**Small six-axis robot arm for a rental fleet**

**Who needs it and why**
- A firm rents bench-top robot cells to workshops for weeks at a time.
- New users set the arms up, crash them and wash them down. The next customer expects a sound machine.

**What it is**
- A bench-mounted six-axis arm, run from a separate controller cabinet.
- 500 a year.

**Performance**
- Payload 3 kg, with its centre up to 80 mm in front of the tool face.
- Reach 560 mm, from the base axis to the wrist centre.
- Every axis reaches at least 400°/s.
- The base turns at least ±150°, and the forearm rolls at least ±180°.
- Repeatability ±0.03 mm.
- Mass 23 kg.

**Hard use**
- IP65: dust, and hosing with water-based cleaner.
- A full-speed crash into the end of travel of any of the three main axes harms only parts that can be renewed on site.
- The arm holds still when power fails.
- It still knows its position after six months unplugged in store.
- No lead or hose hangs outside between base and forearm.

**Must fit**
- Bench plates: four M8 on a 140 mm square; two 6 mm dowels, 110 mm apart, 76 mm ahead of its centre.
- The fixed base, with its socket but without the mating plug, stays within 200 × 300 mm.
- Tools: ISO 9409-1-31.5-4-M5.
- Controller cable: one size 10 B rectangular connector, 42 poles and earth, carrying 200 V motor phases, 24 V and 5 V.
- Two air lines for the gripper, 4 mm tube, with outlets on the forearm.

**Maker**
- A machine builder with machining, sheet-metal, welding and assembly shops. Its suppliers mould, forge, extrude, cast, cut gears, heat-treat, coat, and make electronics and drives.

The designer's answer:

## What 3 kg asks of each axis

The payload's centre lies 70 + 80 = 150 mm from the wrist centre. With the tool square to the forearm, J4 and J5 each hold up to 3 × 9.81 × 0.15 = 4.4 N m, or about 4.6 with the wrist's own weight.

I split the reach into 15 mm from J1 to J2, 255 mm of upper arm, and a forearm 290 mm long that lies 25 mm above J3. Stretched, that is 15 + 255 + 291 = 561 mm. The payload then hangs about 0.70 m from J2 and asks for 20.5 N m. With estimated link masses of 5.4, 3.7, 1.6 and 0.8 kg, the arm adds about 28, so J2 must hold 49 N m. By the same sum J3 holds about 19.

## A fork at every bend

An arm hung on one side of its joint is simpler to assemble, but one bearing then takes all the tilting. When J1 starts hard, that is up to 98 N m at J2. I choose a fork instead. The reducer's crossed roller bearing carries the right side and a 6716 ball bearing the left, about 75 mm apart, so the same moment becomes a couple of 98 / 0.075 = 1.3 kN. The left side also gains a hollow journal with a 74 mm bore, through which the harness enters. J3 repeats the arrangement, and the wrist sits in a smaller fork.

## Where the motors go

Strain wave reducers suit the repeatability target, as they have almost no backlash. The bought servo motors are the short build-in kind, each with a spring-applied brake.

- **J1.** A motor on the axis would block the nine leads and tubes that must rise there. The 400 W motor therefore stands 59 mm behind it and drives a hollow size 25 unit by belt, 80:1 in all.
- **J2.** The 400 W motor lies in the drum, on the axis. It measures 79 mm across its corners and passes the support bearing's 80 mm bore.
- **J3.** A belt from a motor in the upper arm would bring 1.25 kg some 130 mm closer to J2. That saves only 1.6 N m of 49 and adds a belt, pulleys and a tensioner, so this 200 W motor also sits in its drum.
- **J4.** The forearm's leads need the centre again: a 50 W motor above the axis drives a hollow size 14 unit by belt, 75:1.
- **J5.** A 50 W motor lies across the forearm, with a belt to a flat size 14 gear set, 57.6:1.
- **J6.** A round 30 W motor fills the wrist and drives a size 11 unit directly.

Rated torque is the lesser of the reducer's rating and 70% of motor torque times ratio:

| Axis | Needs, N m | Has, N m | Speed, °/s |
|---|---|---|---|
| J1 | no gravity load | 39 | 450 |
| J2 | 49 | 63 | 440 |
| J3 | 19 | 22.8 | 525 |
| J4 | 4.6 | 5.3 | 480 |
| J5 | 4.8 with seals | 5.4 | 600 |
| J6 | none on its axis | 3.3 | 720 |

J4 and J5 are the tight ones. The seals of the J4 unit take 0.088 N m at the input: (0.16 × 1.5 − 0.088) × 50 × 0.7 = 5.3. At 50:1 without the belt's reduction it would have (0.16 − 0.088) × 50 × 0.7 = 2.5 N m, too little. The belt ratio costs speed, but 480°/s still suffices.

## Getting six leads through the forearm joint

A loop outside J4 would snag, so two air tubes and four leads pass its 14 mm shaft. That shaft spins at 4000 rpm, so a liner fixed to the forearm must protect them. Its 12.5 mm bore has an area of 123 mm² and the leads fill 49, or 40%. The three that could jam abreast measure 4 + 3 + 4 = 11 mm.

This leaves a liner wall of only 0.35 mm and a gap of 0.4 mm to the shaft. I make the liner of hard-anodised 6061, as acetal this thin would bend onto the shaft. A 15 mm pilot centres it in the forearm. An acetal bell mouth takes the bend of the leads off its free end.

At J2 and J3 the harness lies flat under a guide fixed to the motor, and a loop under the left cover pays out. At J5 the J6 motor's leads form a slack coil.

## Castings, covers and seals

The six main bodies are hollow, cored shapes. Milled from solid, the upper arm would start as a block of 135 × 156 × 375 mm, about 21 kg, for less than 3 kg of part. Pressure die casting cannot core its closed rooms with plain slides. Sand-cast A356 can, and it suits 500 a year. It asks for 1.3° of draft from a parting on the centre plane, walls of 3.5 to 6 mm, and raised pads where seats are milled.

Seven ABS covers close the open sides. They are injection moulded with 2.5 mm walls. Foam under each is squeezed from 1.5 to 1 mm, and steel sleeves round the screws set that squeeze and spare the plastic. Lip seals run on the journals.

## Stops meant to give way before the castings

Each main axis ends on something soft that can be renewed.

- **J1:** a lug meets a polyurethane sleeve on a soft 12 mm steel pin, which bends at about 10 kN. A plain pin would then load the mouth of its 25 mm deep bore to about 230 MPa, while sand-cast A356 in the T6 state yields from about 165. The pin therefore has a 22 mm shank, which brings this to 230 × 12 / 22 = 125 MPa. Depth alone would help little, as a thin pin bends close to the mouth.
- **J2:** a steel pin in the ear runs in a groove of the drum and meets struts of soft 1050 aluminium. The drive's peak presses a strut with 137 / 0.057 = 2.4 kN, or 33 MPa on 9 × 8 mm, and leaves it whole. A crash crushes it. With the rear stop at 110.5°, strut and pad would absorb an estimated 11 J, about 39% of full speed, before the arm reached the saddle. Full speed brings 11 / 0.39² = 72 J, and a strut crushed by 7 mm takes about 11 kN × 7 mm = 77. Those 7 mm let the arm run on by 7°, so the rear stop comes at 102.5°. At 109.5° the pad on the arm's back is still 1 mm from the saddle.
- **J3:** a pin meets the ends of a soft aluminium arc.

J4, J5 and J6 have no such stops and are limited in software; the ranges of J4 and J6 exceed one turn.

## Assembly and service

The build runs from base to wrist. Each drum is filled on the bench and set into its fork. A cap then centres it from the right, and motor and journal enter from the left. Two jacking threads push a journal out again. The wrist comes into its fork from below; a shim under its left bearing cap takes up tolerances and sets the preload. Belts are tightened by sliding the motors in slots. Each joint has a pair of notches for a gauge pin or key, so it can be zeroed in the field. The lithium cell, which isn't drawn yet, goes on the board behind the connector plate.

## Check against the brief

- **Payload 3 kg at 80 mm:** met at rated torque on every axis, on estimated link masses.
- **Reach 560 mm:** met, 561.
- **400°/s:** met; J2 is slowest at 440, or 415 at the 5600 rpm usual for a greased size 25 reducer.
- **Travel:** met; base ±170°, forearm ±200°.
- **Repeatability:** to be tested.
- **Mass 23 kg:** to be weighed. The links are estimated at 21.5 kg, which leaves 1.5 for the harness.
- **IP65:** to be tested. The model has no seal between drum and ear on the right of J2 and J3, so their reducers must be bought with one.
- **Holding without power:** every motor has a brake; to be tested under load.
- **Six months in store:** met with a fresh cell; 2400 mAh / 0.3 mA = 8000 h, or 11 months.
- **No outside leads:** met; all pass inside, through J1 to J4.
- **Footprint:** met; 176 × 254 mm.
- **Bench, tool, connector and air:** met; four holes for M8 on a 140 mm square, 6 mm dowel holes 110 mm apart and 76 mm ahead, four M5 on a 31.5 mm circle, a size 10 B socket with 42 poles and earth, two 4 mm outlets.
- **Crash at full speed:** missed in part, at J3 and at the rear of J2. J1 and the front of J2 are to be tested; by the sums made so far on their stops, only parts that can be renewed give way. Those sums leave out the reducers, whose shock from the stopping rotors must be checked against their momentary limits. Struts and arc lie inside the forks, so arm or elbow must come out to renew them; either that proves workable on site, or they need an opening.
  - J2 should cost one strut at the front. At the rear, the stretched arm's weight adds 49 × 0.12 = 6 J to the 72 over those 7°, so 78 J meet the strut's 77, and a drive that still pushes adds up to 137 × 0.12 = 16. Beyond that only the pad cushions the arm on the saddle, so before release the strut must get thicker or the stop come earlier. The early stop costs 8° of rearward travel.
  - J3 can bring a rolled forearm against the upper arm in a fast crash. At 65°, the end of its travel in front, the forearm's axis runs 255 × cos 65° + 25 = 133 mm from J2. The drum takes 67.5 of that and the forearm, at any roll, about 64, which leaves only 1. The pin must pass over the heads of the reducer's screws, so it meets just 2.5 mm of the 6 mm thick arc. At 111 MPa, the strut's lowest crushing pressure, that gives 8 × 2.5 × 111 = 2.2 kN, and the 36 J of a full-speed crash sink the pin in by about 16 mm, or 23°. Either J3's travel must end sooner by that run-on, which costs much folding, or the pin must meet more of the arc, with the screws' heads out of its way. The choice and the angles at both ends are still to be worked out. The model below doesn't have this change, and the arm can't be released until it does.
  - J1 should cost the pin and its sleeve. The bore stays below yield at 125 MPa, if the pin bends at 10 kN as estimated. A sum of that bending against the arm's full-speed energy is yet to be made.

Two more trade-offs remain. The J4 liner's errors could add up to an estimated 0.32 mm of its 0.4 mm gap, so J4 is turned once round by hand at assembly. Most milled edges of the castings have no chamfer and need deburring by hand before paint.

design.py (build123d, millimetres) builds the pieces and their assembly, and ends with product, the parts list, where each made piece names the folder of its shop programs. Part 1 of 5:

FILE: design.py
"""Six-axis tabletop robot arm: 3 kg payload, 560 mm reach, 23 kg."""

import functools
import math
from collections import namedtuple

from build123d import *


# ---------------------------------------------------------------- axes
J2_HEIGHT = 320  # mounting face to J2
J2_FORWARD = 15  # J1 to J2
ARM_LENGTH = 255  # J2 to J3
J4_RISE = 25  # J3 to the J4 line
FOREARM_LENGTH = 290  # J3 to the wrist centre, along J4
WRIST_LENGTH = 70  # wrist centre to the tool face
POSE = {"J1": 0, "J2": -17, "J3": 33, "J4": 0, "J5": 77, "J6": 0}  # from the upper arm upright and the forearm level
RANGE = {"J1": (-170, 170), "J2": (-102, 120), "J3": (-200, 65), "J4": (-200, 200), "J5": (-120, 120), "J6": (-360, 360)}
RIGHT, LEFT = -1, 1  # sign of y: the reducers lie on the right, the harness on the left

# ---------------------------------------------------------------- walls, draft and fits
DRAFT = 1.3  # castings, from the parting at y = 0
COVER_WALL = 2.5
COVER_SEAT = 3  # under the head of a cover screw
COVER_WELL = 6.4  # well that the head lies in
COVER_GAP = 0.6  # seam at the end of a cover, which has room for the mark of its gate
COVER_DRAFT, WELL_DRAFT = 1.5, 1
COVER_GASKET, COVER_LIFT = 1.5, 1  # self-adhesive closed-cell EPDM foam under each cover, free and fitted
LIMITER_D, LIMITER_BORE, LIMITER_PRESS = 4.2, 3.2, 0.05  # steel sleeve round each cover screw: it takes the screw's force and sets the foam's squeeze
LUG = 7  # width of the cast lug that takes a cover screw
SEAT_PAD = 9  # machined pad round a screw hole inside a casting
LEAD_IN = 0.5  # chamfer at each seat
EDGE_BREAK = 0.4  # on the rims of base and skirt
SLIP = 0.03  # play of a pilot in its seat, taken off the pilot
SEAT_PRESS, SHAFT_SLIP = 0.02, 0.01  # a bearing's outer ring is pressed in; its inner ring slides on its shaft
SMALL_PRESS = 0.012  # a miniature bearing has less play to give to its seat
PIN_PRESS = 0.012  # an m6 pin over its nominal size
MARK_D, MARK_DEPTH, MARK_L = 4, 1.2, 5  # zero marks: a half-round notch each side of a joint's seam, on one axis, and a gauge pin lies in both
KEYWAY = 2.5  # depth of the two zero marks of J6; a forked gauge key, as thick as that pin, bridges the reducer's flange and drops into both
PITCH = {2: 0.4, 2.5: 0.45, 3: 0.5, 4: 0.7, 5: 0.8, 6: 1, 8: 1.25}  # ISO 261 coarse
CLEAR = {2: 2.4, 2.5: 2.9, 3: 3.4, 4: 4.5, 5: 5.5, 6: 6.6, 8: 9}  # ISO 273 medium

# ---------------------------------------------------------------- bought drives
# The servos are the short, build-in kind that motor makers supply to robot makers.
Motor = namedtuple("Motor", "frame corner flange pilot boss pcd screw shaft reach key tap stator brake brake_d encoder cap")
MOTOR_400 = Motor(60, 79, 6, 50, 3, 70, 4, 14, 28, 5, 5, 62, 30, 79, 20, 40)  # 60 mm servo flange
MOTOR_200 = MOTOR_400._replace(stator=46)
MOTOR_50 = Motor(38, 51, 5, 30, 2.5, 45, 3, 8, 20, 0, 0, 40, 21, 35, 15, 28)  # 38 mm servo flange, shaft with a flat, round brake
MOTOR_30 = Motor(30, 30, 3, 16, 2, 26, 2, 5, 10, 0, 2.5, 38, 14, 30, 9, 21)  # round; it passes through the seat of its reducer
BRAKE_DISC = 0.6  # share of the frame
LEAD_OUTLET = (7, 3.5)  # width and depth of the groove in which the round motor's leads lie while it goes in

Hollow = namedtuple("Hollow", "od flange pcd n screw body depth face length bore shaft out out_pcd out_n out_screw hub hub_pcd")
J1_UNIT = Hollow(115, 9, 102, 12, 4, 90, 27.5, 21, 55.5, 29, 35, 76, 57, 12, 4, 42, 35.5)  # hollow strain wave unit 25
J4_UNIT = Hollow(74, 7, 64, 8, 3, 54, 26, 19, 52.5, 14, 18, 45, 34, 8, 3, 27, 20.5)  # hollow strain wave unit 14
OUTPUT_RISE, OUTPUT_PILOT = 1.8, 1.2  # their outputs stand so far out of the housing, and go so far into the link
Hat = namedtuple("Hat", "od ring pcd n screw length out out_pcd recess teeth")
J2_UNIT = Hat(110, 24, 102, 12, 4, 33, 85, 77, 68, 63.5)  # hat-type strain wave unit 25
J3_UNIT = Hat(90, 19, 84, 12, 3, 25.5, 70, 62, 54, 50.8)  # hat-type strain wave unit 20
HAT_RECESS = 2  # depth of the pilot in the output
Flat = namedtuple("Flat", "od ring pcd n screw length teeth boss floor bore out_pcd out_n cam")
J5_SET = Flat(50, 4.5, 44, 6, 3, 11, 35.6, 23, 2, 11, 17, 9, 4)  # extra-short cup component set 14 (CSD pattern)
Cup = namedtuple("Cup", "od flange pcd n screw body out out_pcd out_n teeth")
J6_UNIT = Cup(40, 3.5, 35, 6, 2, 31, 28, 13.6, 6, 27.9)  # cup-type unit 11, with the seat of its motor on its back
J6_UNIT_DEPTH, J6_OUT, J6_HEAD_SEAT = 22, -2, 1.5  # its back, its output face and its screws' heads, from the seat of its flange
J6_BACK = 3.8  # the wall that takes the motor's screws
HAT_WEB, J6_WEB = 2, 1  # the web of a wave generator, which a screw draws onto the end of the motor's shaft

Belt = namedtuple("Belt", "pitch width teeth wheel pinion back land groove depth tip")
J1_BELT = Belt(5, 9, 50, 32, 20, 1.2, 0.57, 3.12, 2.16, 0.48)  # HTD 5M, 250 long
J4_BELT = Belt(3, 6, 42, 30, 20, 0.8, 0.38, 1.82, 1.28, 0.3)  # HTD 3M, 126 long
J5_BELT = J4_BELT._replace(teeth=74, wheel=18, pinion=25)  # HTD 3M, 222 long
GROOVE_FLANK = 7  # each flank of an HTD groove opens by this angle, from its round root to the radius at the tip
BELT_TRAVEL = 2  # slots of the motor plates
J1_BELT_AT, J4_BELT_AT, J5_BELT_AT = 15.6, 15.5, 16  # middle of each belt from its motor's face
J1_WEB, J4_WEB, PULLEY_PILOT, J1_PULLEY_RIM, J4_PULLEY_RIM = 12, 8.5, 3, 53, 31  # pulleys on the hollow shafts
J5_SHAFT = 6
Pulley = namedtuple("Pulley", "belt teeth bore key hub length flange screw")
J1_PINION = Pulley(J1_BELT, J1_BELT.pinion, MOTOR_400.shaft, MOTOR_400.key, 26, 6, 0.8, 4)
J4_PINION = Pulley(J4_BELT, J4_BELT.pinion, MOTOR_50.shaft, 0, 16, 7, 0.5, 3)
WRIST_PINION = J4_PINION._replace(belt=J5_BELT, teeth=J5_BELT.pinion)
J5_WHEEL = Pulley(J5_BELT, J5_BELT.wheel, J5_SHAFT, 0, 0, 0, 0.5, 3)
KEY_RISE, SHAFT_FLAT = 2, 0.5  # a key stands so far out of its shaft; depth of a flat

JOURNAL_BEARING = (80, 95, 7)  # 6716 at J2 and J3: bore, outside, width
JOURNAL_SEAL = 5  # width of the lip seal beside it
JOURNAL_BORE, JOURNAL_PILOT, JOURNAL_PCD, JOURNAL_FLATS, JOURNAL_CORNER, JOURNAL_FLANGE = 74, 80.5, 86, 83, 10, 3
JOURNAL_END, JOURNAL_SEAT = 40, 62  # y of the bearing's shoulder and of the flange's seat
WRIST_BEARING, J5_BEARING = (20, 27, 4), (30, 37, 4)  # 6704 and 6706 carry the wrist, left and right
WRIST_SEAL, J5_SEAL = (22, 28, 4), (J5_SET.od, 58, 4)  # the lip seal in front of each
STUB_COLLAR = (32, 1.2)  # it stops the right bearing
PILOT_BEARING, INPUT_BEARING = (5, 11, 5), (J5_SHAFT, 12, 4)  # 685 and MR126 carry the J5 input shaft
RELIEF = 0.5  # behind the ring of a bearing that must run free
WRIST_JOURNAL_D, WRIST_JOURNAL_FLANGE, WRIST_JOURNAL_PCD, WRIST_JOURNAL_BORE, WRIST_JOURNAL_SEAT = 35, 2.5, 28.5, 14, 24  # it turns with the wrist; the last is the y of its seat
BEARING_CAP_D, BEARING_CAP_FLANGE, BEARING_CAP_PCD, BEARING_CAP_PILOT, BEARING_CAP_L = 49, 2.5, 43, 36, 7  # holds the left bearing and its seal in the leg
SHIM = 0.6  # under that cap: picked from 0.1 to 0.9 in steps of 0.025, 0.01 to 0.035 thinner than the gap that a feeler finds, which preloads both bearings with about 25 to 90 N
BUSH_BORE, BUSH_LENGTH, BUSH_COLLAR = 5.2, 14, 1.5  # rubber sleeve that lines the wrist's journal and grips the J6 leads
CAP_FLANGE, CAP_WALL, CAP_HOLE = 3, 4, 12  # centring caps of the J2 and J3 outputs; grease and the motor's shaft screw pass the hole
RUBBER_PRESS, BEAD = 0.2, 0.5  # a seal or bung is so much larger than its hole; the bead that holds a bung
CORD, GROOVE_AT, GROOVE_WIDTH, GROOVE_DEPTH = 1.5, 4, 2, 1.15  # their O-rings
Sleeve = namedtuple("Sleeve", "d bore length flange thick pcd screw start")
J1_SLEEVE = Sleeve(27, 24, 78, 49, 3, 43, 3, 15)  # keeps the harness off the fast hollow shaft
J4_SLEEVE = Sleeve(13.2, 12.5, 71.5, 28, 2, 23.5, 2, 22.5)  # thin-walled, so that the six leads have room to twist and to pass each other
SLEEVE_PILOT, SLEEVE_RELIEF = (15, 3.5), (1.1, 0.3)  # the pilot that centres it in the forearm, and width and depth of the groove that lets its flange seat
SLEEVE_BEAD, SLEEVE_EASE = (13.8, 1.5), 0.3  # the bead at its free end, in which the bore opens by so much a side: the turning edge lies behind the bell mouth's lip
MOUTH_D, MOUTH_FLANGE, MOUTH_L, MOUTH_LIP, MOUTH_FLARE = 16, 22, 6.5, 4.5, 1  # bell mouth in the J4 motor plate, which takes the bend of the harness off that sleeve
GUIDE_WIDE, GUIDE_L, GUIDE_GAP, GUIDE_FOOT = 35, 43, 0.5, 0.3  # trough over the harness in a journal's bore; its gaps to bore and motor
GUIDE_WAY = ((0, 14.2), (2.3, 14), (3, 11.2), (3, 6.6), (4, 5.4))  # its channel: height over the motor, half width
GUIDE_EAR, GUIDE_EAR_WIDE, GUIDE_SCREWS = 3, 6, (24.5, 17.3)  # its ears lie on the end of the motor's brake
TIE_WIDE, TIE_BAND, TIE_AT = 4.8, 1.2, {"J2": 8, "J3": 35}  # the tie that draws it down on the leads, and its place along the trough
BRACKET_T, BRACKET_NECK, BRACKET_TIE = 1.5, 20, 18.5  # lead bracket on the guide's screws: thickness, and width and place of the neck to which the motor's own leads are tied
SMALL_TIE_WIDE, SMALL_TIE_BAND, J4_TIE_AT = 2.5, 1, 50  # that tie, and the one round the brake of the J4 motor, so far behind its face
SPACER_D = 6  # lifts the J2 bracket to its plugs
POWER_PLUG, ENCODER_PLUG = (9.5, 5.5), (8.75, 4)  # latched flat plugs; neither fits the other's socket
PLUG_IN, PLUG_L, PLUG_BARB = 5, 6, 0.35  # inside and outside of the socket, and the latch's catch
PLUG_FACE, PLUG_Y, PLUG_STEP = 2, 7, 10  # the sockets lie in a step of the motor's cap
HEADER, HEADER_PLUGS, HEADER_WEB = (30, 12, 8), 9, 2  # relay header of the J6 motor's leads
CLIP_D, SMALL_CLIP_D, COIL_CLIP_D, CLIP_WIDE, CLIP_BAND, CLIP_FOOT = 12, 6.5, 5, 10, 1, 8  # nylon P-clips, each of its bundle's size
FITTING_AXIS, FITTING_REACH, FITTING_D, FITTING_THREAD, TUBE = 12, 18.5, 10.5, 3.5, 4  # M5 push-in elbows
STRAIGHT_FITTING = 16.7  # height of a straight M5 push-in fitting
OUTLET_WAIST, OUTLET_HEAD, OUTLET_H, OUTLET_FLARE = 8.5, 13.5, 13, (4, 10)  # the two on the forearm, and the heights between which their release sleeves flare

# ---------------------------------------------------------------- base
BASE_D, BASE_H = 176, 170
BASE_WALL = 6
FOOT, FOOT_H, FOOT_CORNER, FOOT_HOLES = 164, 14, 16, 140
FOOT_SEAT = 10.5  # under the M8 anchor bolts
BOX_END, BOX_LOW, BOX_HIGH = -124, 14, 156  # rear housing
BOX_WIDE, BOX_NARROW, BOX_CORNER = 128, 80, 16
BOX_LIP = 11
BOX_MID = (BOX_LOW + BOX_HIGH) / 2
J1_SEAT = 178
J1_MOTOR_FACE, J1_PLATE, J1_PLATE_WIDE = 124, 5, 90
J1_POSTS = [(x, side * 37) for side in (RIGHT, LEFT) for x in (-52, -36)]
HATCH_D, HATCH_REBATE, HATCH_RECESS, HATCH_DEPTH, HATCH_PCD, HATCH_LEDGE = 144, 154, 168, 5, 160, 10  # underside
SHEET, HATCH_FOAM, REBATE = 1.5, 3, 2  # a hatch plate is screwed down on metal, and its closed-cell EPDM foam ring is squeezed to the depth of its rebate
GASKET, SQUEEZED = 1, 0.85  # flat gaskets under the thick plates, free and fitted
STOP_X, STOP_D, STOP_H, STOP_BLOCK = -104, 22, 21, 38  # J1 buffer, and the block that it stands on
STOP_PIN, STOP_PIN_L, STOP_SHANK, STOP_BORE = 12, 46, 22, 25  # its soft steel pin: a crash at full speed bends it at 10 kN, half of what the lug bears, and its thick shank then presses the base with 125 MPa
BASE_CLIP, BASE_EARTH = (-18, 62, 93), (20, 62, 93)
PANEL, PANEL_BACK = 8, BOX_END - SQUEEZED  # connector plate, on its gasket
PANEL_SCREWS = [(side * y, BOX_MID + up * z) for side in (RIGHT, LEFT) for up in (-1, 1) for y, z in ((28, 64.5), (55, 27))]
PANEL_HEADS = 4.2  # depth of its counterbores
SOCKET_Y, SOCKET_CUT, SOCKET_HOLES = 21, (35, 65), (32, 83)  # size 10 B rectangular connector
SOCKET_FOOT, SOCKET_BODY, SOCKET_FLANGE, SOCKET_H, SOCKET_BACK = (43, 93), (43, 73), 4, 28, 12
AIR_INLETS = [(-18, 32), (-18, 45)]
EARTH, LUG_T, LUG_REACH = (-19, 133), 0.8, 14  # earth stud and its ring terminal
BOARD, BOARD_AT, BOARD_HOLES, BOARD_T, STANDOFF = (44, 72), (-22, 88), (36, 64), 1.6, 10
CELL_X, CELL_PEGS = -4.5, (6, 23.2)  # holder of the AA lithium cell
BOARD_PLUGS = ((14, 18.25), (14, -16))  # from the socket, and to the encoders

# ---------------------------------------------------------------- shoulder
# A row is: place along the link, its two edges across it, half width in y, corner radius, and the angles at which wall and crown meet the corner.
SHOULDER_ROWS = ((194, -91, 91, 91, 90, 28, 32), (203, -77, 78, 91.5, 54, 18, 31), (215, -63, 65, 92.5, 30, 8, 26), (232, -53.5, 57, 96, 19, 3, 19), (254, -53, 55, 102, 15, 2, 13),
                 (274, -53, 64, 106, 14, 2, 11), (296, -52.5, 78, 107, 14, 2, 11), (314, -52.5, 82.5, 107, 14, 2, 11), (J2_HEIGHT, -52.5, 82.5, 107, 14, 2, 11))
SKIRT_D, SKIRT_LOW, SKIRT_HIGH = 183, 172, 194
SHOULDER_WALL = 5
SHOULDER_RIM = 65  # y of the cover seam
SADDLE, SADDLE_BREAK, SADDLE_SLOPE = 233, -39, 20  # floor of the fork, which falls away at the rear
EAR_ROOT_R = 5  # cast fillet between the saddle and each ear, its radius
FORK, FORK_PAD, DRUM = 53.5, 53, 52  # half widths: between ears or cheeks, at the reducer's pad, and of the drums
SHOULDER_FLOOR = 7  # over the J1 output
SADDLE_HOLE, SADDLE_REBATE, SADDLE_PLATE, SADDLE_SCREWS = 67, 77, (80, 90), (58, 72)
STOP_LUG = (106, 12, 30, 173, 192)  # reach, width at the tip and at the root, from and to in z
EAR_SCREW_R = 60
SHOULDER_SCREWS = [(J2_FORWARD + EAR_SCREW_R * math.cos(math.radians(a)), J2_HEIGHT + EAR_SCREW_R * math.sin(math.radians(a)), a) for a in (0, 90, 180)] + [
    (47, 253, 0), (-45.5, 253, 180), (48, 203.5, 35), (-47.5, 203.5, 145)]  # x, z, and the way out through the wall
ZERO_PIN_ANGLE, ZERO_PIN_R, ZERO_PIN_D = 30, 60, 5  # J2 is zeroed by a pin through the right ear
SHOULDER_WINDOW, WINDOW_Z = (88, 23, 8), 214.5  # cable way through each side
SHOULDER_CLIP = (0, 246)  # harness clip on the left ear, earth terminal on the right
J2_PIN_D, J2_PIN_L, J2_PIN_R, J2_PIN_ANGLE = 11, 21.5, 57, -150  # stop of J2: a flanged pin in the left ear
J2_PIN_FLANGE, J2_PIN_SCREWS = (39, 20, 5), 28  # its two M5 screws take the tipping moment, 4.5 kN in a crash
PIN_SHANK = 16  # of that pin; in a crash it presses the casting with 76 MPa

# ---------------------------------------------------------------- upper arm, about J2
ARM_ROWS = ((0, -67.5, 67.5, 54.5, 3, 1.6, 1), (8, -67.5, 67.5, 54.5, 3, 1.6, 1), (28, -65, 59.5, 54.5, 3, 1.6, 1), (52, -61.5, 47, 54.5, 4, 1.6, 1), (80, -59, 33, 56, 8, 1.6, 3), (120, -59, 21, 65, 11, 1.6, 7),
            (155, -59.5, 22, 80, 12, 1.6, 8), (192, -58, 35.5, 91, 12, 1.6, 9), (230, -54, 49, 94, 12, 1.6, 9), (250, -52, 52, 94, 12, 1.6, 9), (ARM_LENGTH, -52, 52, 94, 12, 1.6, 9))
ARM_WALL = 4.5
ARM_RIM, ARM_RIM_BREAK, ARM_RIM_SLOPE = 78, 200, 15  # the cover seam: y at the top, z where it turns in, and its angle
ARM_STEP, ARM_STEP_SLOPE = 81, 14  # lower end of the covers
WINDOW_LOW, WINDOW_R = 147, 50
BEVEL_R, BEVEL_ANGLE = 54, 30  # a cone bevels the window at the front and at the rear
BEVELS = ((14.5, -15), (-51, 180))  # where each leaves the window's floor, and the way that it opens
ARM_OPENING = ((-53, 103), (16, 86), (16, 178), (-53, 178))  # under the lower half of each cover
ARM_SILL = (-3, 7)  # the rib under the covers' lower end, from and to
ARM_WEB_R, ARM_WEB_SLOPE = 10, 15  # at the front that rib sweeps up round the last screw's lug and runs out into the wall, whose load it leads to the drum
J2_WALL = 9  # carries the J2 reducer and motor
CHEEK_SCREW_R = 45
ARM_SCREWS = [(CHEEK_SCREW_R * math.cos(math.radians(a)), ARM_LENGTH + CHEEK_SCREW_R * math.sin(math.radians(a)), a) for a in (-30, 30, 90, 150)] + [
    (-48, 218, 180), (-51, 184, 180), (-52.5, 104, 180), (26.5, 188, -15), (14, 155, 0), (17, 100, 10)]
ARM_SCALLOP, ARM_NOTCH, ARM_NOTCH_D = 6, 8, 15  # which screw lies in a scallop, and which of the right cover in a round notch
ARM_SPOT = 1  # depth of the spot faces under their sleeves
ARM_CLIP, ARM_EARTH = (-22, 196), (16, 196)
PAD_Z, PAD_X, PAD_D, PAD_H, PAD_FLOOR = 96, -56, 22, 7, 1.5  # a pad on the back cushions the arm on the saddle, should a crash go on when the rear strut is crushed; its screw is sunk 3.3
J2_STOPS, J2_GROOVE, J2_GROOVE_DEPTH = (-102.5, 120.5), 12, 9  # the ear's pin runs in a groove of the drum and meets a buffer at each of these angles
J2_BUFFER = (24, 9, 8)  # a strut of soft aluminium: the drive's peak (2.4 kN) leaves it whole, a crash upsets it by up to 7 at 8 to 14 kN, and it is renewed
J3_PIN_D, J3_PIN_L, J3_PIN_R, J3_PIN_ANGLE = 8, 12, 40.5, -97.5  # stop of J3: a flanged pin in the right cheek, which reaches into the elbow's drum
J3_PIN_FLANGE, J3_PIN_SCREWS = (9.5, 4), 22  # width and thickness of its flange, and the span of its two M4 screws
J3_PIN_PAD, CHEEK_BOSS = 16, {RIGHT: 73, LEFT: 99}  # width of the pad under that flange, and the bosses under the J3 cap and the journal
J3_BUFFER = (35.6, 44.9, 82, 6)  # an arc of soft aluminium, keyed by the heads of the reducer's screws: radii, angle and thickness; a crash at full speed drives the pin into its end, and it is renewed

# ---------------------------------------------------------------- elbow, about J3
ELBOW_ROWS = ((-57, 12, 30, 11, 7, 12, 12), (-54.5, -1, 40, 25, 16, 12, 12), (-49, -10, 50, 34, 23, 12, 12), (-40, -16, 60, 40, 28, 10, 10), (-24, -22, 69.5, 44, 32, 6, 8),
              (-6, -24.5, 74, 45, 30, 3, 8), (20, -24.5, 75, 45, 30, 4, 9), (46, -23, 74.5, 44.5, 30, 4, 11), (67, -19.5, 70.5, 42.5, 34, 11, 16), (88, -15, 65, 40, 39.5, 20, 20))
ELBOW_WALL = 3.5
ELBOW_R = 52
J4_SEAM, J4_SEAT = 88, 98  # end of the elbow's skin, and of its spigot inside the forearm's neck
J3_WALL = 6.5  # carries the J3 reducer and motor
CAP_TILT, CAP_SEAT = 42, 52.5  # rim of the rear cap: its lean, and its distance from J3
CAP_GATE_NOTCH = (7, 1.4)  # in the cap's gasket, round the mark of the gate
CAP_SCREWS = [(up, side * y, side * way) for side in (RIGHT, LEFT) for up, y, way in ((-13, 24, 120), (18, 35, 85))]
J4_RING, J4_MOTOR_FACE, SMALL_PLATE = 16, 46, 3
SMALL_POST, J4_POST_AT, J5_POST_AT = 26, 6, 3  # screws of a wrist motor's plate, across and along the belt
ELBOW_EARTH = (28, 38)

# ---------------------------------------------------------------- forearm, about the wrist centre
NECK = J4_SEAM + 1 - FOREARM_LENGTH
FOREARM_ROWS = ((NECK, -40, 40, 40, 39.5, 20, 20), (-180, -42, 42, 47, 29, 13, 16), (-148, -45, 45, 53, 18, 7, 13), (-115, -45.5, 45.5, 55, 14, 5, 11), (-60, -40.5, 40.5, 55, 12, 3, 10),
                (-8, -33, 33, 54.5, 11, 1.6, 9), (0, -32.5, 32.5, 54.5, 11, 1.6, 9))
FOREARM_WALL = 4
FOREARM_RIM, FOREARM_STEP = 40, -181  # cover seam and the covers' rear end
FOREARM_LAND = 5  # under the rear end of each gasket
COVER_RING, COVER_RING_Y, COVER_DOTS, COVER_DOT_D = 42, 55.5, (-42, 7.5), 6  # raised ring and two dimples on the left cover
LEG, LEG_SEAT = 29, 35.5  # inner face of a leg, and the seat of the bearing cap
J5_COVER_T, J5_COVER_PCD, J5_COVER_FLAT, J5_COVER_BOSS, J5_COVER_ANGLES = 2, 58.5, 22.5, 16, (120, 180, 240)  # input cover of the J5 gear
THROAT, SCOOP_Z, SCOOP_ANGLE = -42.5, 22, 32  # back of the fork, scooped above and below
THROAT_HOLE = 41  # a driver reaches the J4 output through it
BULKHEAD = 6  # on the J4 output
FOREARM_SCREWS = [(x, up * z, up * 90) for x, z in ((-135, 37.5), (-52, 32.5)) for up in (1, -1)] + [(28.3, 0, 0)]
J5_MOTOR_FACE = -32
AIR_X, AIR_Y, AIR_SEAT, AIR_BOSS = -124, 11, 43.5, 8
AIR_FOOT, AIR_FOOT_T = (20, 36, 7), 5  # the dark foot under the two outlets: along, across and corner
AIR_FOOT_SEAT = (21, 37, 7.5)
FOREARM_CLIP, FOREARM_EARTH = (-120, 12, -27), (-106, 12, 27)
HEADER_SEAT, HEADER_SLANT, COIL_CLIP = (-44, 37.5, 8), 110, (-28.5, 37.5, -12.5)  # the clip holds the J6 leads between the header and their coil
LEAD_GROOVE = (8, 3)  # in the left leg, from its eye down: the J6 leads lie in it while the wrist comes into the fork from below

# ---------------------------------------------------------------- wrist, about the wrist centre
WRIST_R, WRIST_HALF, J5_MARK = 32.5, 28, 13
NOSE_ROOT, NOSE_START, NOSE_D, NOSE_END, NOSE_BLEND = 55, 16, 40, 58, 2.5  # the cone: diameter and place of each end, and its blend into the drum
WRIST_WALL, WRIST_ROOM = 4.5, 17  # wall of the drum, and half the width of the room in it
MOTOR_ROOM, J6_SEAT, LEAD_HOLE = 33, 16, 20  # cored room round the J6 motor, length of its reducer's seat, and the cored way of its leads
WRIST_RECESS, WRIST_RECESS_D = 6.5, 54  # room for the right bearing, behind its seal
J5_FACE = -27.5
FLANGE_D, FLANGE_T, FLANGE_PCD, FLANGE_RECESS, FLANGE_RECESS_DEPTH, FLANGE_PIN = 40, 8, 31.5, 20, 6, 5  # ISO 9409-1-31.5-4-M5
FLANGE_HUB, FLANGE_HUB_L, FLANGE_SEAL = 22, 6, 4  # its hub, and the width of the lip seal on it

UP = (Align.CENTER, Align.CENTER, Align.MIN)
X, Y, Z = Vector(1, 0, 0), Vector(0, 1, 0), Vector(0, 0, 1)
ALONG_X = Plane(origin=(0, 0, 0), x_dir=Z, z_dir=X).location  # lays a link's rows along x


# ================================================================ places and plain features
def at(x, y, z, way=Z):
    """A place whose z axis points along way."""
    way = Vector(way).normalized()
    return Plane(origin=(x, y, z), x_dir=Y if abs(way.X) > 0.5 else X, z_dir=way).location


def heading(angle):
    return Vector(math.cos(math.radians(angle)), math.sin(math.radians(angle)))


def slope(angle):
    return math.tan(math.radians(angle))


def ring(place, pcd, count, start=0):
    return [place * Pos(heading(start + 360 * k / count) * pcd / 2) for k in range(count)]


def corners(place, spans):
    return [place * Pos(a * spans[0] / 2, b * spans[1] / 2) for a, b in ((1, 1), (-1, 1), (-1, -1), (1, -1))]


def lifted(places, height):
    return [place * Pos(0, 0, height) for place in places]


def rod(d, low, high, places=(Location(),), mode=Mode.ADD):
    with Locations(*lifted(places, low)):
        Cylinder(d / 2, high - low, align=UP, mode=mode)


def block(xs, ys, zs, mode=Mode.ADD):
    with Locations((sum(xs) / 2, sum(ys) / 2, sum(zs) / 2)):
        Box(*(abs(b - a) for a, b in (xs, ys, zs)), mode=mode)


def turned(profile, place=Location(), mode=Mode.ADD):
    """Revolves corners (radius, z) about the z axis of place."""
    with BuildSketch(Plane.XZ) as half:
        with BuildLine():
            Polyline(*profile, close=True)
        make_face()
    add(place * revolve(half.sketch, Axis.Z, mode=Mode.PRIVATE), mode=mode)


def prism(outline, place, length, taper=0, mode=Mode.ADD):
    extrude(place * outline, amount=length, dir=place.z_axis.direction, taper=taper, mode=mode)


def tongue(width, length):
    """A slot with one round end about the origin, running along x."""
    with BuildSketch() as outline:
        SlotCenterPoint((length / 2, 0), (0, 0), width)
    return outline.sketch


def panel(width, height, corner):
    with BuildSketch() as outline:
        RectangleRounded(width, height, corner)
    return outline.sketch


def hexagon(flats, corner=0):
    with BuildSketch() as outline:
        RegularPolygon(flats / 2, 6, major_radius=False)
        if corner:
            fillet(outline.vertices(), corner)
    return outline.sketch


def about_y(r, angle, y, side):
    """A place on a circle round the y axis, angle from x toward z; it looks to that side."""
    return at(r * heading(angle).X, y, r * heading(angle).Y, Y * side)


def mark_r(r, y=0):
    """Where the axis of a zero mark lies, on a round that is r at the parting and has lost its draft at y."""
    return r - y * slope(DRAFT) + MARK_D / 2 - MARK_DEPTH


# A machined hole. Its places lie at its mouth and look out of the metal; those of a spot face lie on its floor.
# kind: tap (blind), nut (tapped through), drill, ream, bore (milled), seat (H7, with a lead-in), spot,
# notch (an end mill plunged at an edge), slot (a deeper notch, which runs out along x) or flute (a notch cut from the side by a ball mill).
Cut = namedtuple("Cut", "kind d depth places")


def machine(cuts):
    with BuildPart(mode=Mode.PRIVATE) as holes:
        for kind, d, depth, places in cuts.values():
            if kind == "spot":
                rod(d, 0, depth, places)
            elif kind == "seat":
                for place in places:
                    turned([(0, 0), (d / 2 + LEAD_IN, 0), (d / 2, -LEAD_IN), (d / 2, -depth), (0, -depth)], place)
            elif kind == "slot":
                for place in places:
                    prism(tongue(d, 2 * d), place * Pos(0, 0, -depth), depth + 0.6)
            elif kind == "flute":
                with BuildPart(mode=Mode.PRIVATE) as flute:
                    rod(d, -depth - d / 2, 0.6)
                    fillet(flute.edges().sort_by(Axis.Z)[0], d / 2 - 0.01)
                add([place * flute.part for place in places])
            else:
                rod(d, -depth, 0.6, places)
                if kind == "tap":
                    rod(d - PITCH[d], -depth - 2 * PITCH[d], -depth, places)
    add(holes.part, mode=Mode.SUBTRACT)


def ledge(place, depth, stock):
    """Takes from a core a ledge that runs along x to the wall, with a raised pad that is machined to place."""
    prism(tongue(SEAT_PAD + 2, 20), place * Pos(0, 0, -depth), depth - 1, mode=Mode.SUBTRACT)
    rod(SEAT_PAD, -2, stock, [place], Mode.SUBTRACT)


def belt_centres(belt):
    """Distance between the pulleys' axes at which the belt is tight."""
    step, centres = (belt.wheel - belt.pinion) * belt.pitch / (2 * math.pi), belt.teeth * belt.pitch / 2
    for _ in range(20):
        lean = math.asin(step / centres)
        centres = ((belt.teeth - (belt.wheel + belt.pinion) / 2) * belt.pitch / 2 - step * lean) / math.cos(lean)
    return centres


def input_end(unit):
    return unit.face + 1 - unit.length


# ================================================================ sculpted bodies
def section(s, low, high, half, r, lean, crown):
    """Outline of one row: drafted walls, round corners and a crown on each side."""
    turns = [90 + DRAFT, 90 + lean, 180 - crown, 180]
    wall, corner, top = [heading((a + b) / 2) for a, b in zip(turns, turns[1:])]
    corner *= 2 * r * math.sin(math.radians(turns[2] - turns[1]) / 2)
    rest = Vector((low - high) / 2, half) - corner
    chords = [wall * (rest.cross(top).Z / wall.cross(top).Z), corner]
    chords += [Vector(2 * top.X * wall.cross(rest).Z / wall.cross(top).Z, 0)] + [Vector(c.X, -c.Y) for c in chords[::-1]]
    turns = turns[:3] + [360 - t for t in turns[2::-1]]
    start, arcs = Vector(high, 0), []
    for chord, a, b in zip(chords, turns, turns[1:]):
        arm = chord.length / 3 / math.cos(math.radians(b - a) / 4) ** 2
        arcs.append([start, start + heading(a) * arm, start + chord - heading(b) * arm, start + chord])
        start += chord
    return Wire([Edge.make_bezier(*[(p.X, p.Y, s) for p in arc]) for arc in arcs] + [Edge.make_bezier(*[(p.X, -p.Y, s) for p in arc[::-1]]) for arc in arcs[::-1]])


def even(rows, count=36):
    """Rows at even steps, on curves that pass through the given ones and never overshoot them."""
    steps = [math.hypot(b[0] - a[0], max(abs(v - u) for u, v in zip(a[1:4], b[1:4]))) for a, b in zip(rows, rows[1:])]
    rates = [[(v - u) / h for u, v in zip(a, b)] for a, b, h in zip(rows, rows[1:], steps)]
    slopes = [rates[0], *([2 * p * q / (p + q) if p * q > 0 else 0 for p, q in zip(a, b)] for a, b in zip(rates, rates[1:])), rates[-1]]
    out = []
    for i in range(count):
        s, k = i * sum(steps) / (count - 1), 0
        while k < len(steps) - 1 and s > steps[k]:
            s, k = s - steps[k], k + 1
        t, h = s / steps[k], steps[k]
        out.append([(1 + 2 * t) * (1 - t) ** 2 * a + t * (1 - t) ** 2 * h * p + t * t * (3 - 2 * t) * b + t * t * (t - 1) * h * q for a, b, p, q in zip(rows[k], rows[k + 1], slopes[k], slopes[k + 1])])
    return out


def inset(rows, wall):
    """Rows of the room that lies one wall inside."""
    out = []
    for k, (s, low, high, half, r, lean, crown) in enumerate(rows):
        a, b = rows[max(k - 1, 0)], rows[min(k + 1, len(rows) - 1)]
        flare = [sign * (b[i] - a[i]) / (b[0] - a[0]) for i, sign in ((1, -1), (2, 1), (3, 1))]
        steep = min(flare) if min(flare) > 0.4 else 0  # a dome's rows also move along the link
        shift = wall * steep / math.hypot(1, steep)
        less = [wall * math.hypot(1, m) - m * shift for m in flare]
        out.append((s + shift, low + less[0], high - less[1], half - less[2], max(r - max(less), 2), lean, crown))
    return out


@functools.cache
def sculpted(rows, wall=0, barrels=()):
    """A link's body along z, or with wall the room in it. barrels: the rows (0, -1) that end in a half round about y."""
    rows = inset(even(rows), wall) if wall else even(rows)
    faces = [Face(section(*row)) for row in rows]
    with BuildPart() as body:
        loft(faces)
        for k in barrels:
            middle = (rows[k][1] + rows[k][2]) / 2
            revolve(faces[k].split(Plane.YZ.offset(middle)), Axis((middle, 0, rows[k][0]), Y if k == 0 else -Y), 180)
    return body.part


# A moulded cover is the skin within zone, closed at the plane end and hollowed by room.
# screws: places on the rim, x pointing out through the wall. scallops: (place, width, hole) of wells that are open to that side.
Cover = namedtuple("Cover", "skin room zone end screws scallops")
LIMITER_HOLE = LIMITER_D - LIMITER_PRESS


def cover_outside(plan):
    with BuildPart() as outside:
        add(plan.skin)
        add(plan.zone, mode=Mode.INTERSECT)
        split(bisect_by=plan.end)
        with BuildPart(mode=Mode.SUBTRACT):  # screw holes, and the drafted wells over them
            for place, width, hole in [(place, 0, LIMITER_HOLE) for place in plan.screws] + plan.scallops:
                rod(hole, -1, COVER_SEAT, [place])
                if width:
                    prism(tongue(width, 16), place * Pos(0, 0, COVER_SEAT), 42, -COVER_DRAFT / 2)
                else:
                    turned([(0, COVER_SEAT), (COVER_WELL / 2, COVER_SEAT), (COVER_WELL / 2 + 25 * slope(WELL_DRAFT), COVER_SEAT + 25), (0, COVER_SEAT + 25)], place)
    return outside.part


def cover_hollow(plan):
    with BuildPart() as hollow:
        add(plan.room)
        add(plan.zone, mode=Mode.INTERSECT)
        split(bisect_by=plan.end.offset(COVER_WALL))
        for wall in hollow.faces().filter_by(lambda face: abs(plan.end.to_local_coords(face.center()).Z - COVER_WALL) < 0.01):
            fillet(wall.edges().filter_by(GeomType.BSPLINE), COVER_WALL / 2)
        with BuildPart(mode=Mode.SUBTRACT):  # walls of the wells
            for place, width, _ in [(place, COVER_WELL, 0) for place in plan.screws] + plan.scallops:
                prism(tongue(width + 3.4, 16), place * Pos(0, 0, -5), 50, -COVER_DRAFT / 2)
    return hollow.part


@functools.cache
def side_cover(planned, *side):
    plan = planned(*side)
    with BuildPart() as cover:
        add(cover_outside(plan))
        add(cover_hollow(plan), mode=Mode.SUBTRACT)
    return cover.part


def rim_gasket(cover, way=Y):
    """Follows the faces on which a cover stands; way points from them into the cover."""
    rim = [face for face in cover.faces().filter_by(GeomType.PLANE) if face.normal_at().get_angle(-way) < ARM_RIM_SLOPE + 1]
    with BuildPart() as gasket:
        extrude(rim, amount=COVER_GASKET, dir=way)
    return gasket.part


def on_rim(screws, rim, side):
    """Places of a cover's screws; rim gives y for each z."""
    return [Plane(origin=(x, side * rim(z), z), x_dir=(heading(out).X, 0, heading(out).Y), z_dir=Y * side).location for x, z, out in screws]


# ================================================================ base
J1_FACE = J1_SEAT + J1_UNIT.face
J1_MOTOR_X = -belt_centres(J1_BELT)
BASE_CUTS = {
    "hatch recess": Cut("bore", HATCH_RECESS, HATCH_DEPTH, [at(0, 0, 0, -Z)]),
    "gasket rebate": Cut("bore", HATCH_REBATE, REBATE, [at(0, 0, HATCH_DEPTH, -Z)]),
    "hatch screws": Cut("nut", 3, 7.5, ring(at(0, 0, HATCH_DEPTH, -Z), HATCH_PCD, 6, 30)),
    "anchor seats": Cut("spot", 56, 5, corners(at(0, 0, FOOT_SEAT), (FOOT + 3, FOOT + 3))),
    "anchor holes": Cut("drill", CLEAR[8], FOOT_H, corners(at(0, 0, 0, -Z), (FOOT_HOLES, FOOT_HOLES))),
    "dowel holes": Cut("ream", 6, FOOT_H, [at(76, side * 55, 0, -Z) for side in (RIGHT, LEFT)]),
    "reducer seat": Cut("seat", J1_UNIT.body, 12, [at(0, 0, J1_SEAT)]),
    "reducer screws": Cut("nut", J1_UNIT.screw, 12, ring(at(0, 0, J1_SEAT), J1_UNIT.pcd, J1_UNIT.n)),
    "stop pin": Cut("ream", STOP_SHANK, STOP_BORE + 1, [at(STOP_X, 0, BASE_H)]),  # runs out into the room below
    "zero mark": Cut("notch", MARK_D, MARK_L, [at(0, -mark_r(BASE_D / 2), BASE_H)]),
    "motor plate screws": Cut("tap", 5, 13, [at(x, y, J1_MOTOR_FACE + J1_PLATE, -Z) for x, y in J1_POSTS]),
    "clip screw": Cut("nut", 4, 8, [at(*BASE_CLIP, -Z)]),
    "earth screw": Cut("nut", 4, 8, [at(*BASE_EARTH, -Z)]),
    "panel screws": Cut("tap", 4, 9.5, [at(BOX_END, y, z, -X) for y, z in PANEL_SCREWS]),
}


def box_outline(less=0):
    """The barrel-sided rear housing, about its middle."""
    rise = (BOX_HIGH - BOX_LOW) / 2
    eaves = rise - BOX_NARROW / 2 * slope(DRAFT)
    with BuildSketch() as outline:
        with BuildLine():
            for side in (RIGHT, LEFT):
                ThreePointArc((side * BOX_NARROW / 2, -eaves), (side * BOX_WIDE / 2, 0), (side * BOX_NARROW / 2, eaves))
                Polyline((-BOX_NARROW / 2, side * eaves), (0, side * rise), (BOX_NARROW / 2, side * eaves))
        make_face()
        fillet([v for v in outline.vertices() if abs(v.X) > 1], BOX_CORNER)
        if less:
            offset(amount=-less)
    return outline.sketch


def base_form(stock=0):
    with BuildPart() as form:
        rod(BASE_D, -stock, BASE_H + stock)
        if not stock:
            chamfer(form.edges().sort_by(Axis.Z)[-1], EDGE_BREAK)
        prism(box_outline(), at(0, 0, BOX_MID, -X), stock - BOX_END)
        fillet([e for e in form.edges() if abs(math.hypot((e @ 0.5).X, (e @ 0.5).Y) - BASE_D / 2) < 0.01 and (e @ 0.5).X < 0 and 1 < (e @ 0.5).Z < BASE_H - 1], 8)
        rod(J1_UNIT.od + 1, BASE_H, J1_SEAT + stock)
        prism(tongue(STOP_BLOCK, 20), at(STOP_X, 0, BOX_HIGH - 3), BASE_H + stock - BOX_HIGH + 3)
        with BuildPart(mode=Mode.PRIVATE) as foot:
            extrude(Face(section(-stock, -FOOT / 2 - 1, FOOT / 2 + 1, FOOT / 2, FOOT_CORNER, 1.6, 0.2)), amount=FOOT_H + stock, dir=Z)
            for side in (RIGHT, LEFT):
                split(bisect_by=Plane(origin=(0, 0, FOOT_H), z_dir=(0, side * slope(DRAFT), 1)), keep=Keep.BOTTOM)
        add(foot.part)
    return form.part


def base_core(stock=0):
    inner, deck, neck = BASE_D / 2 - BASE_WALL, BASE_H - BASE_WALL, J1_UNIT.body / 2 - 2.5
    with BuildPart() as core:
        turned([(0, -10), (HATCH_D / 2, -10), (HATCH_D / 2, HATCH_LEDGE), (inner - 3, HATCH_LEDGE), (inner, HATCH_LEDGE + 3), (inner, deck - 4), (inner - 4, deck),
                (58, deck), (55, J1_SEAT - 12), (neck, J1_SEAT - 12), (neck, J1_SEAT + 10), (0, J1_SEAT + 10)])
        prism(box_outline(BASE_WALL), at(0, 0, BOX_MID, -X), -BOX_END - 13)
        prism(box_outline(BOX_LIP), at(0, 0, BOX_MID, -X), 10 - BOX_END)
        for (x, y), (far, _) in (J1_POSTS[:2], J1_POSTS[2:]):  # posts of the motor plate
            prism(tongue(11, far - x), at(x, y, J1_MOTOR_FACE + J1_PLATE - stock), 45, mode=Mode.SUBTRACT)
        for place in BASE_CUTS["clip screw"].places + BASE_CUTS["earth screw"].places:
            ledge(place * Rot(0, 0, -90), 8, stock)
        rod(STOP_SHANK + 12, BASE_H - STOP_BORE, BOX_HIGH, [at(STOP_X, 0, 0)], Mode.SUBTRACT)
    return core.part


def make_base():
    with BuildPart() as base:
        add(base_form())
        add(base_core(), mode=Mode.SUBTRACT)
        machine(BASE_CUTS)
    return base.part


# ================================================================ shoulder
def j2(y, side):
    return at(J2_FORWARD, y, J2_HEIGHT, Y * side)


def shoulder_rim(side):
    return on_rim(SHOULDER_SCREWS, lambda z: SHOULDER_RIM, side)


ZERO_PIN = on_rim([(J2_FORWARD + ZERO_PIN_R * heading(ZERO_PIN_ANGLE).X, J2_HEIGHT + ZERO_PIN_R * heading(ZERO_PIN_ANGLE).Y, ZERO_PIN_ANGLE)], lambda z: SHOULDER_RIM, RIGHT)
SHOULDER_DECK = at(0, 0, J1_FACE + SHOULDER_FLOOR)
J2_PIN_AT = Pos(J2_FORWARD, 0, J2_HEIGHT) * about_y(J2_PIN_R, J2_PIN_ANGLE, SHOULDER_RIM, LEFT) * Rot(0, 0, -90 - J2_PIN_ANGLE)
J2_PIN_HOLES = ring(Location(), J2_PIN_SCREWS, 2)

SHOULDER_CUTS = {
    "J1 pilot": Cut("bore", J1_UNIT.out, OUTPUT_PILOT, [at(0, 0, J1_FACE - OUTPUT_PILOT, -Z)]),
    "J1 shaft relief": Cut("bore", J1_UNIT.shaft + 2, 2, [at(0, 0, J1_FACE, -Z)]),
    "sleeve hole": Cut("bore", J1_SLEEVE.d, SHOULDER_FLOOR, [at(0, 0, J1_FACE, -Z)]),
    "J1 output screws": Cut("drill", CLEAR[J1_UNIT.out_screw], SHOULDER_FLOOR, ring(SHOULDER_DECK, J1_UNIT.out_pcd, J1_UNIT.out_n)),
    "sleeve screws": Cut("nut", J1_SLEEVE.screw, SHOULDER_FLOOR, ring(SHOULDER_DECK, J1_SLEEVE.pcd, 2, J1_SLEEVE.start)),
    "gasket rebate": Cut("bore", SADDLE_REBATE, REBATE, [at(0, 0, SADDLE)]),
    "saddle screws": Cut("nut", 3, SHOULDER_WALL, corners(at(0, 0, SADDLE), SADDLE_SCREWS)),
    "J2 cap seat": Cut("seat", J2_UNIT.recess, SHOULDER_RIM - FORK_PAD, [j2(-SHOULDER_RIM, RIGHT)]),
    "J2 output screws": Cut("drill", CLEAR[J2_UNIT.screw], SHOULDER_RIM - FORK_PAD, ring(j2(-SHOULDER_RIM, RIGHT), J2_UNIT.out_pcd, J2_UNIT.n)),
    "zero pin": Cut("ream", ZERO_PIN_D, SHOULDER_RIM - FORK, ZERO_PIN),
    "stop pin": Cut("seat", PIN_SHANK, SHOULDER_RIM - FORK, [J2_PIN_AT]),
    "stop pin screws": Cut("nut", 5, SHOULDER_RIM - FORK, [J2_PIN_AT * place for place in J2_PIN_HOLES]),
    "J1 mark": Cut("slot", MARK_D, 3 * MARK_L, [at(0, -mark_r(BASE_D / 2), SKIRT_LOW, -Z) * Rot(0, 0, 90)]),  # its root is in line with the notch of the base
    "J2 mark": Cut("notch", MARK_D, SHOULDER_RIM - FORK + 0.5, [at(mark_r(SHOULDER_ROWS[-1][2], FORK), SHOULDER_RIM, J2_HEIGHT, Y)]),
    "journal seat": Cut("seat", JOURNAL_PILOT, JOURNAL_SEAT - FORK, [j2(JOURNAL_SEAT, LEFT)]),
    "journal screws": Cut("tap", 3, 5.8, ring(j2(JOURNAL_SEAT, LEFT), JOURNAL_PCD, 6)),
    "clip screw": Cut("tap", 4, 7.5, [at(SHOULDER_CLIP[0], SHOULDER_RIM, SHOULDER_CLIP[1], Y)]),
    "earth screw": Cut("tap", 4, 7.5, [at(SHOULDER_CLIP[0], -SHOULDER_RIM, SHOULDER_CLIP[1], -Y)]),
    "right cover screws": Cut("tap", 3, 7, shoulder_rim(RIGHT)),
    "left cover screws": Cut("tap", 3, 7, shoulder_rim(LEFT)),
}


def shoulder_skin(wall=0):
    return sculpted(SHOULDER_ROWS, wall, (-1,))


def shoulder_zone(side, stock=0):
    """The room that a shoulder cover takes from the skin."""
    with BuildPart() as zone:
        block((-120, 120), (side * (SHOULDER_RIM + stock), side * 130), (SKIRT_HIGH + stock, 420))
    return zone.part


def shoulder_gap(wall=0):
    """The gap between the ears; with wall, the saddle under it too."""
    fall = 60 * slope(SADDLE_SLOPE)
    with BuildPart() as gap:
        with BuildSketch(Plane.XZ):
            Polygon((SADDLE_BREAK - 60, SADDLE - wall - fall), (SADDLE_BREAK, SADDLE - wall), (110, SADDLE - wall), (110, 420), (SADDLE_BREAK - 60, 420), align=None)
        extrude(amount=FORK + wall, both=True)
        if not wall:
            fillet(gap.edges().filter_by(Plane.XZ).filter_by_position(Axis.Z, 0, SADDLE + 1), EAR_ROOT_R)
    return gap.part


def shoulder_form(stock=0):
    reach, tip, root, low, high = STOP_LUG
    with BuildPart() as form:
        add(shoulder_skin())
        for side in (RIGHT, LEFT):
            add(shoulder_zone(side, stock), mode=Mode.SUBTRACT)
            for x in (-24, 25):  # pockets beside the middle rib of each ear
                prism(panel(22, 28, 6), at(x, side * (SHOULDER_RIM - 5), 250, Y * side), 12, -10, Mode.SUBTRACT)
        with BuildPart() as skirt:
            rod(SKIRT_D, SKIRT_LOW - stock, SKIRT_HIGH)
            chamfer(skirt.edges().filter_by(GeomType.CIRCLE).filter_by_position(Axis.Z, SKIRT_LOW - 1, SKIRT_HIGH + 1), EDGE_BREAK)
        with BuildPart():  # the stop lug, whose flanks flare into the skirt
            with BuildSketch(Plane.XY.offset(low)) as lug:
                flank = [(SKIRT_D / 2 - 3.5, root / 2), (SKIRT_D / 2 + 5.5, tip / 2), (reach, tip / 2)]
                Polygon(*[(x, -y) for x, y in flank], *flank[::-1], align=None)
                fillet(lug.vertices().group_by(Axis.X)[1], STOP_D / 2)
                fillet(lug.vertices().group_by(Axis.X)[-1], 2)
            extrude(amount=high - low)
            split(bisect_by=Plane(origin=(SKIRT_D / 2 - 4, 0, high), z_dir=(slope(20), 0, 1)), keep=Keep.BOTTOM)
    return form.part


def shoulder_core(stock=0):
    inner, top = SKIRT_D / 2 - SHOULDER_WALL, SKIRT_HIGH - SHOULDER_WALL
    deck = J1_FACE + SHOULDER_FLOOR + stock
    with BuildPart() as core:
        add(shoulder_skin(SHOULDER_WALL))
        block((-70, 70), (-FORK - 2, FORK + 2), (201, SADDLE), Mode.INTERSECT)
        add(shoulder_gap(SHOULDER_WALL), mode=Mode.SUBTRACT)
        prism(panel(*SHOULDER_WINDOW), at(0, SHOULDER_RIM + 2.5, WINDOW_Z, -Y), 2 * SHOULDER_RIM + 5)
        turned([(0, top), (56, top), (56, 200), (46, deck - stock - 1), (34, deck - stock - 1), (34, deck), (0, deck)], mode=Mode.SUBTRACT)
        rod(SADDLE_HOLE, SADDLE - 12, SADDLE + 6)
        turned([(0, SKIRT_LOW - 10), (inner, SKIRT_LOW - 10), (inner, top - 4), (inner - 4, top), (61, top), (56, top + 4), (49, top + 4), (47, top + 6), (47, J1_FACE - OUTPUT_PILOT - stock),
                (11, J1_FACE - OUTPUT_PILOT - stock), (11, deck + 2), (0, deck + 2)])
        rod(MARK_D + 6, SKIRT_LOW - stock, SKIRT_HIGH, [at(0, -BASE_D / 2, 0)], Mode.SUBTRACT)  # rib behind the zero mark
    return core.part


def make_shoulder():
    with BuildPart() as shoulder:
        add(shoulder_form())
        add(shoulder_gap(), mode=Mode.SUBTRACT)
        add(shoulder_core(), mode=Mode.SUBTRACT)
        rod(J2_UNIT.out + 1, 0, 2, [j2(-FORK_PAD, RIGHT)])
        prism(hexagon(JOURNAL_FLATS + 1, JOURNAL_CORNER + 0.5), j2(JOURNAL_SEAT, LEFT), 10, mode=Mode.SUBTRACT)
        machine(SHOULDER_CUTS)
    return shoulder.part


def shoulder_cover_plan(side):
    """Either cover, drawn on the left."""
    end = Plane(origin=(0, SHOULDER_RIM, SKIRT_HIGH + COVER_GAP), z_dir=(0, -slope(COVER_DRAFT), 1))
    scallops = [(place, COVER_WELL + 1, LIMITER_HOLE) for place in shoulder_rim(LEFT)]
    if side == RIGHT:
        spot = ZERO_PIN[0].position
        scallops += [(on_rim([(spot.X, spot.Z, ZERO_PIN_ANGLE)], lambda z: SHOULDER_RIM, LEFT)[0], 14, CLEAR[ZERO_PIN_D])]
    return Cover(shoulder_skin(), shoulder_skin(COVER_WALL), shoulder_zone(LEFT), end, [], scallops)


def make_left_shoulder_cover():
    with BuildPart() as cover:
        add(side_cover(shoulder_cover_plan, LEFT))
    return cover.part


def make_right_shoulder_cover():
    with BuildPart() as cover:
        mirror(side_cover(shoulder_cover_plan, RIGHT), Plane.XZ)
    return cover.part


def make_shoulder_gasket():
    return rim_gasket(side_cover(shoulder_cover_plan, RIGHT))


# ================================================================ upper arm
def j3(y, side):
    return at(0, y, ARM_LENGTH, Y * side)


def arm_rim_y(z):
    return ARM_RIM - max(ARM_RIM_BREAK - z, 0) * slope(ARM_RIM_SLOPE)


def arm_rim(side):
    return on_rim(ARM_SCREWS, arm_rim_y, side)


def drum_cuts(unit, wall, motor):
    """Seats and threads of a drum that holds a hat-type reducer, its motor and the support bearing."""
    seat = at(0, unit.length - FORK_PAD, 0, -Y)
    return {
        "motor pilot": Cut("seat", motor.pilot, wall, [seat]),
        "reducer screws": Cut("nut", unit.screw, wall, ring(seat, unit.pcd, unit.n)),
        "motor screws": Cut("nut", motor.screw, wall, ring(seat, motor.pcd, 4, 45)),
        "bearing mouth": Cut("bore", JOURNAL_BEARING[1] - 3, DRUM - JOURNAL_END + 3, [at(0, DRUM, 0, Y)]),
        "bearing seat": Cut("seat", JOURNAL_BEARING[1] - SEAT_PRESS, DRUM - JOURNAL_END, [at(0, DRUM, 0, Y)]),
    }


J2_SEAT = J2_UNIT.length - FORK_PAD
ARM_END = Plane(origin=(0, 0, ARM_STEP), z_dir=(slope(ARM_STEP_SLOPE), 0, 1))
J2_BUFFER_ANGLE = 2 * math.degrees(math.asin(J2_BUFFER[0] / 2 / J2_PIN_R))
J2_GROOVE_ENDS = (J2_PIN_ANGLE + J2_STOPS[0] - J2_BUFFER_ANGLE, J2_PIN_ANGLE + J2_STOPS[1] + J2_BUFFER_ANGLE)
J3_PIN = Pos(0, 0, ARM_LENGTH) * about_y(J3_PIN_R, J3_PIN_ANGLE, -JOURNAL_SEAT, RIGHT) * Rot(0, 0, J3_PIN_ANGLE + 90)
J3_PIN_HOLES = ring(Location(), J3_PIN_SCREWS, 2)
ARM_CUTS = {
    "reducer mouth": Cut("bore", J2_UNIT.od + 3, DRUM + J2_SEAT - 6, [at(0, -DRUM, 0, -Y)]),
    "reducer seat": Cut("seat", J2_UNIT.od, 6, [at(0, J2_SEAT - 6, 0, -Y)]),
    **drum_cuts(J2_UNIT, J2_WALL, MOTOR_400),
    "zero pin": Cut("drill", ZERO_PIN_D, 2.5, [at(0, -DRUM, 0, -Y) * Pos(heading(ZERO_PIN_ANGLE) * ZERO_PIN_R)]),
    "J3 cap seat": Cut("seat", J3_UNIT.recess, JOURNAL_SEAT - FORK_PAD, [j3(-JOURNAL_SEAT, RIGHT)]),
    "J3 output screws": Cut("drill", CLEAR[J3_UNIT.screw], JOURNAL_SEAT - FORK_PAD, ring(j3(-JOURNAL_SEAT, RIGHT), J3_UNIT.out_pcd, J3_UNIT.n)),
    "J3 cap face": Cut("spot", J3_UNIT.out + 4, 3, [j3(-JOURNAL_SEAT, RIGHT)]),
    "journal seat": Cut("seat", JOURNAL_PILOT, JOURNAL_SEAT - FORK, [j3(JOURNAL_SEAT, LEFT)]),
    "journal screws": Cut("tap", 3, 5.8, ring(j3(JOURNAL_SEAT, LEFT), JOURNAL_PCD, 6)),
    "clip screw": Cut("tap", 4, 7.5, [at(ARM_CLIP[0], JOURNAL_SEAT + 3, ARM_CLIP[1], Y)]),
    "right cover screws": Cut("tap", 3, 7, arm_rim(RIGHT)),
    "left cover screws": Cut("tap", 3, 7, arm_rim(LEFT)),
    "right cover seats": Cut("spot", 5, 3, lifted(arm_rim(RIGHT), -ARM_SPOT)),
    "left cover seats": Cut("spot", 5, 3, lifted(arm_rim(LEFT), -ARM_SPOT)),
    "earth screw": Cut("tap", 4, 7, [at(ARM_EARTH[0], JOURNAL_SEAT + 3, ARM_EARTH[1], Y)]),
    "stop pin": Cut("ream", J3_PIN_D, JOURNAL_SEAT - FORK, [J3_PIN]),
    "stop pin screws": Cut("nut", 4, JOURNAL_SEAT - FORK, [J3_PIN * place for place in J3_PIN_HOLES]),
    "J2 mark": Cut("notch", MARK_D, MARK_L, [at(mark_r(ARM_ROWS[0][2], FORK), DRUM, 0, Y)]),
    "J3 mark": Cut("flute", MARK_D, MARK_L, [at(-mark_r(ELBOW_R, FORK), -FORK, ARM_LENGTH, Y)]),
    "pad seat": Cut("spot", PAD_D + 2, 4, [at(PAD_X, 0, PAD_Z, -X)]),
    "pad screw": Cut("nut", 4, 8, [at(PAD_X, 0, PAD_Z, -X)]),
}


def arm_skin(wall=0):
    return sculpted(ARM_ROWS, wall, (0, -1))


def arm_zone(side, stock=0, ended=True):
    """The room that an upper arm cover takes from the skin."""
    with BuildPart() as zone:
        with BuildSketch(Plane.YZ):
            with BuildLine():
                Polyline(*[(side * (arm_rim_y(z) + stock), z) for z in (40, ARM_RIM_BREAK, 330)], (side * 120, 330), (side * 120, 40), close=True)
            make_face()
        extrude(amount=90, both=True)
        if ended:
            split(bisect_by=ARM_END.offset(stock))
    return zone.part


def arm_window(wall=0):
    """The gap between the cheeks with its bevels; with wall, the metal round them too."""
    cone = [(BEVEL_R + wall / heading(BEVEL_ANGLE).X + z * slope(BEVEL_ANGLE), z) for z in (-12, 24)]
    with BuildPart() as window:
        prism(panel(2 * (FORK + wall), 300, WINDOW_R + wall), at(-100, 0, WINDOW_LOW - wall + 150, X), 200)
        for x, angle in BEVELS:
            way = Vector(heading(angle).X, 0, heading(angle).Y)
            up = way.cross(Y) * math.copysign(1, way.X)
            turned([(0, cone[0][1]), *cone, (0, cone[1][1])], Plane(origin=Vector(x, 0, WINDOW_LOW) + up * BEVEL_R, x_dir=up, z_dir=way).location)
    return window.part


def stop_groove():
    """Outline of the groove in the drum's left face."""
    start, end = J2_GROOVE_ENDS
    with BuildSketch(Plane.XZ.offset(-DRUM)) as outline:
        with BuildLine(mode=Mode.PRIVATE):
            middle = CenterArc((0, 0), J2_PIN_R, start, end - start)
        SlotArc(middle, J2_GROOVE)
    return outline.sketch


def arm_form(stock=0):
    with BuildPart() as form:
        add(arm_skin())
        for side in (RIGHT, LEFT):
            add(arm_zone(side, stock), mode=Mode.SUBTRACT)
    return form.part


def sill_outline():
    """Side view of what lies under a cover's opening: the sill, and its web at the front."""
    edge, lug_top = ARM_SCREWS[-1][0] - LUG / 2, ARM_SCREWS[-1][1] + LUG / 2
    end = lug_top + LUG / slope(ARM_WEB_SLOPE)
    rear, front = [(x, ARM_STEP + ARM_SILL[1] / heading(ARM_STEP_SLOPE).X - x * slope(ARM_STEP_SLOPE)) for x in (-90, edge)]
    with BuildSketch(Plane.XZ) as outline:
        Polygon((-90, -90), (90, -90), (90, end), (edge + LUG, end), (edge, lug_top), front, rear, align=None)
        fillet(outline.vertices().sort_by_distance(front)[0], ARM_WEB_R)
    return outline.sketch
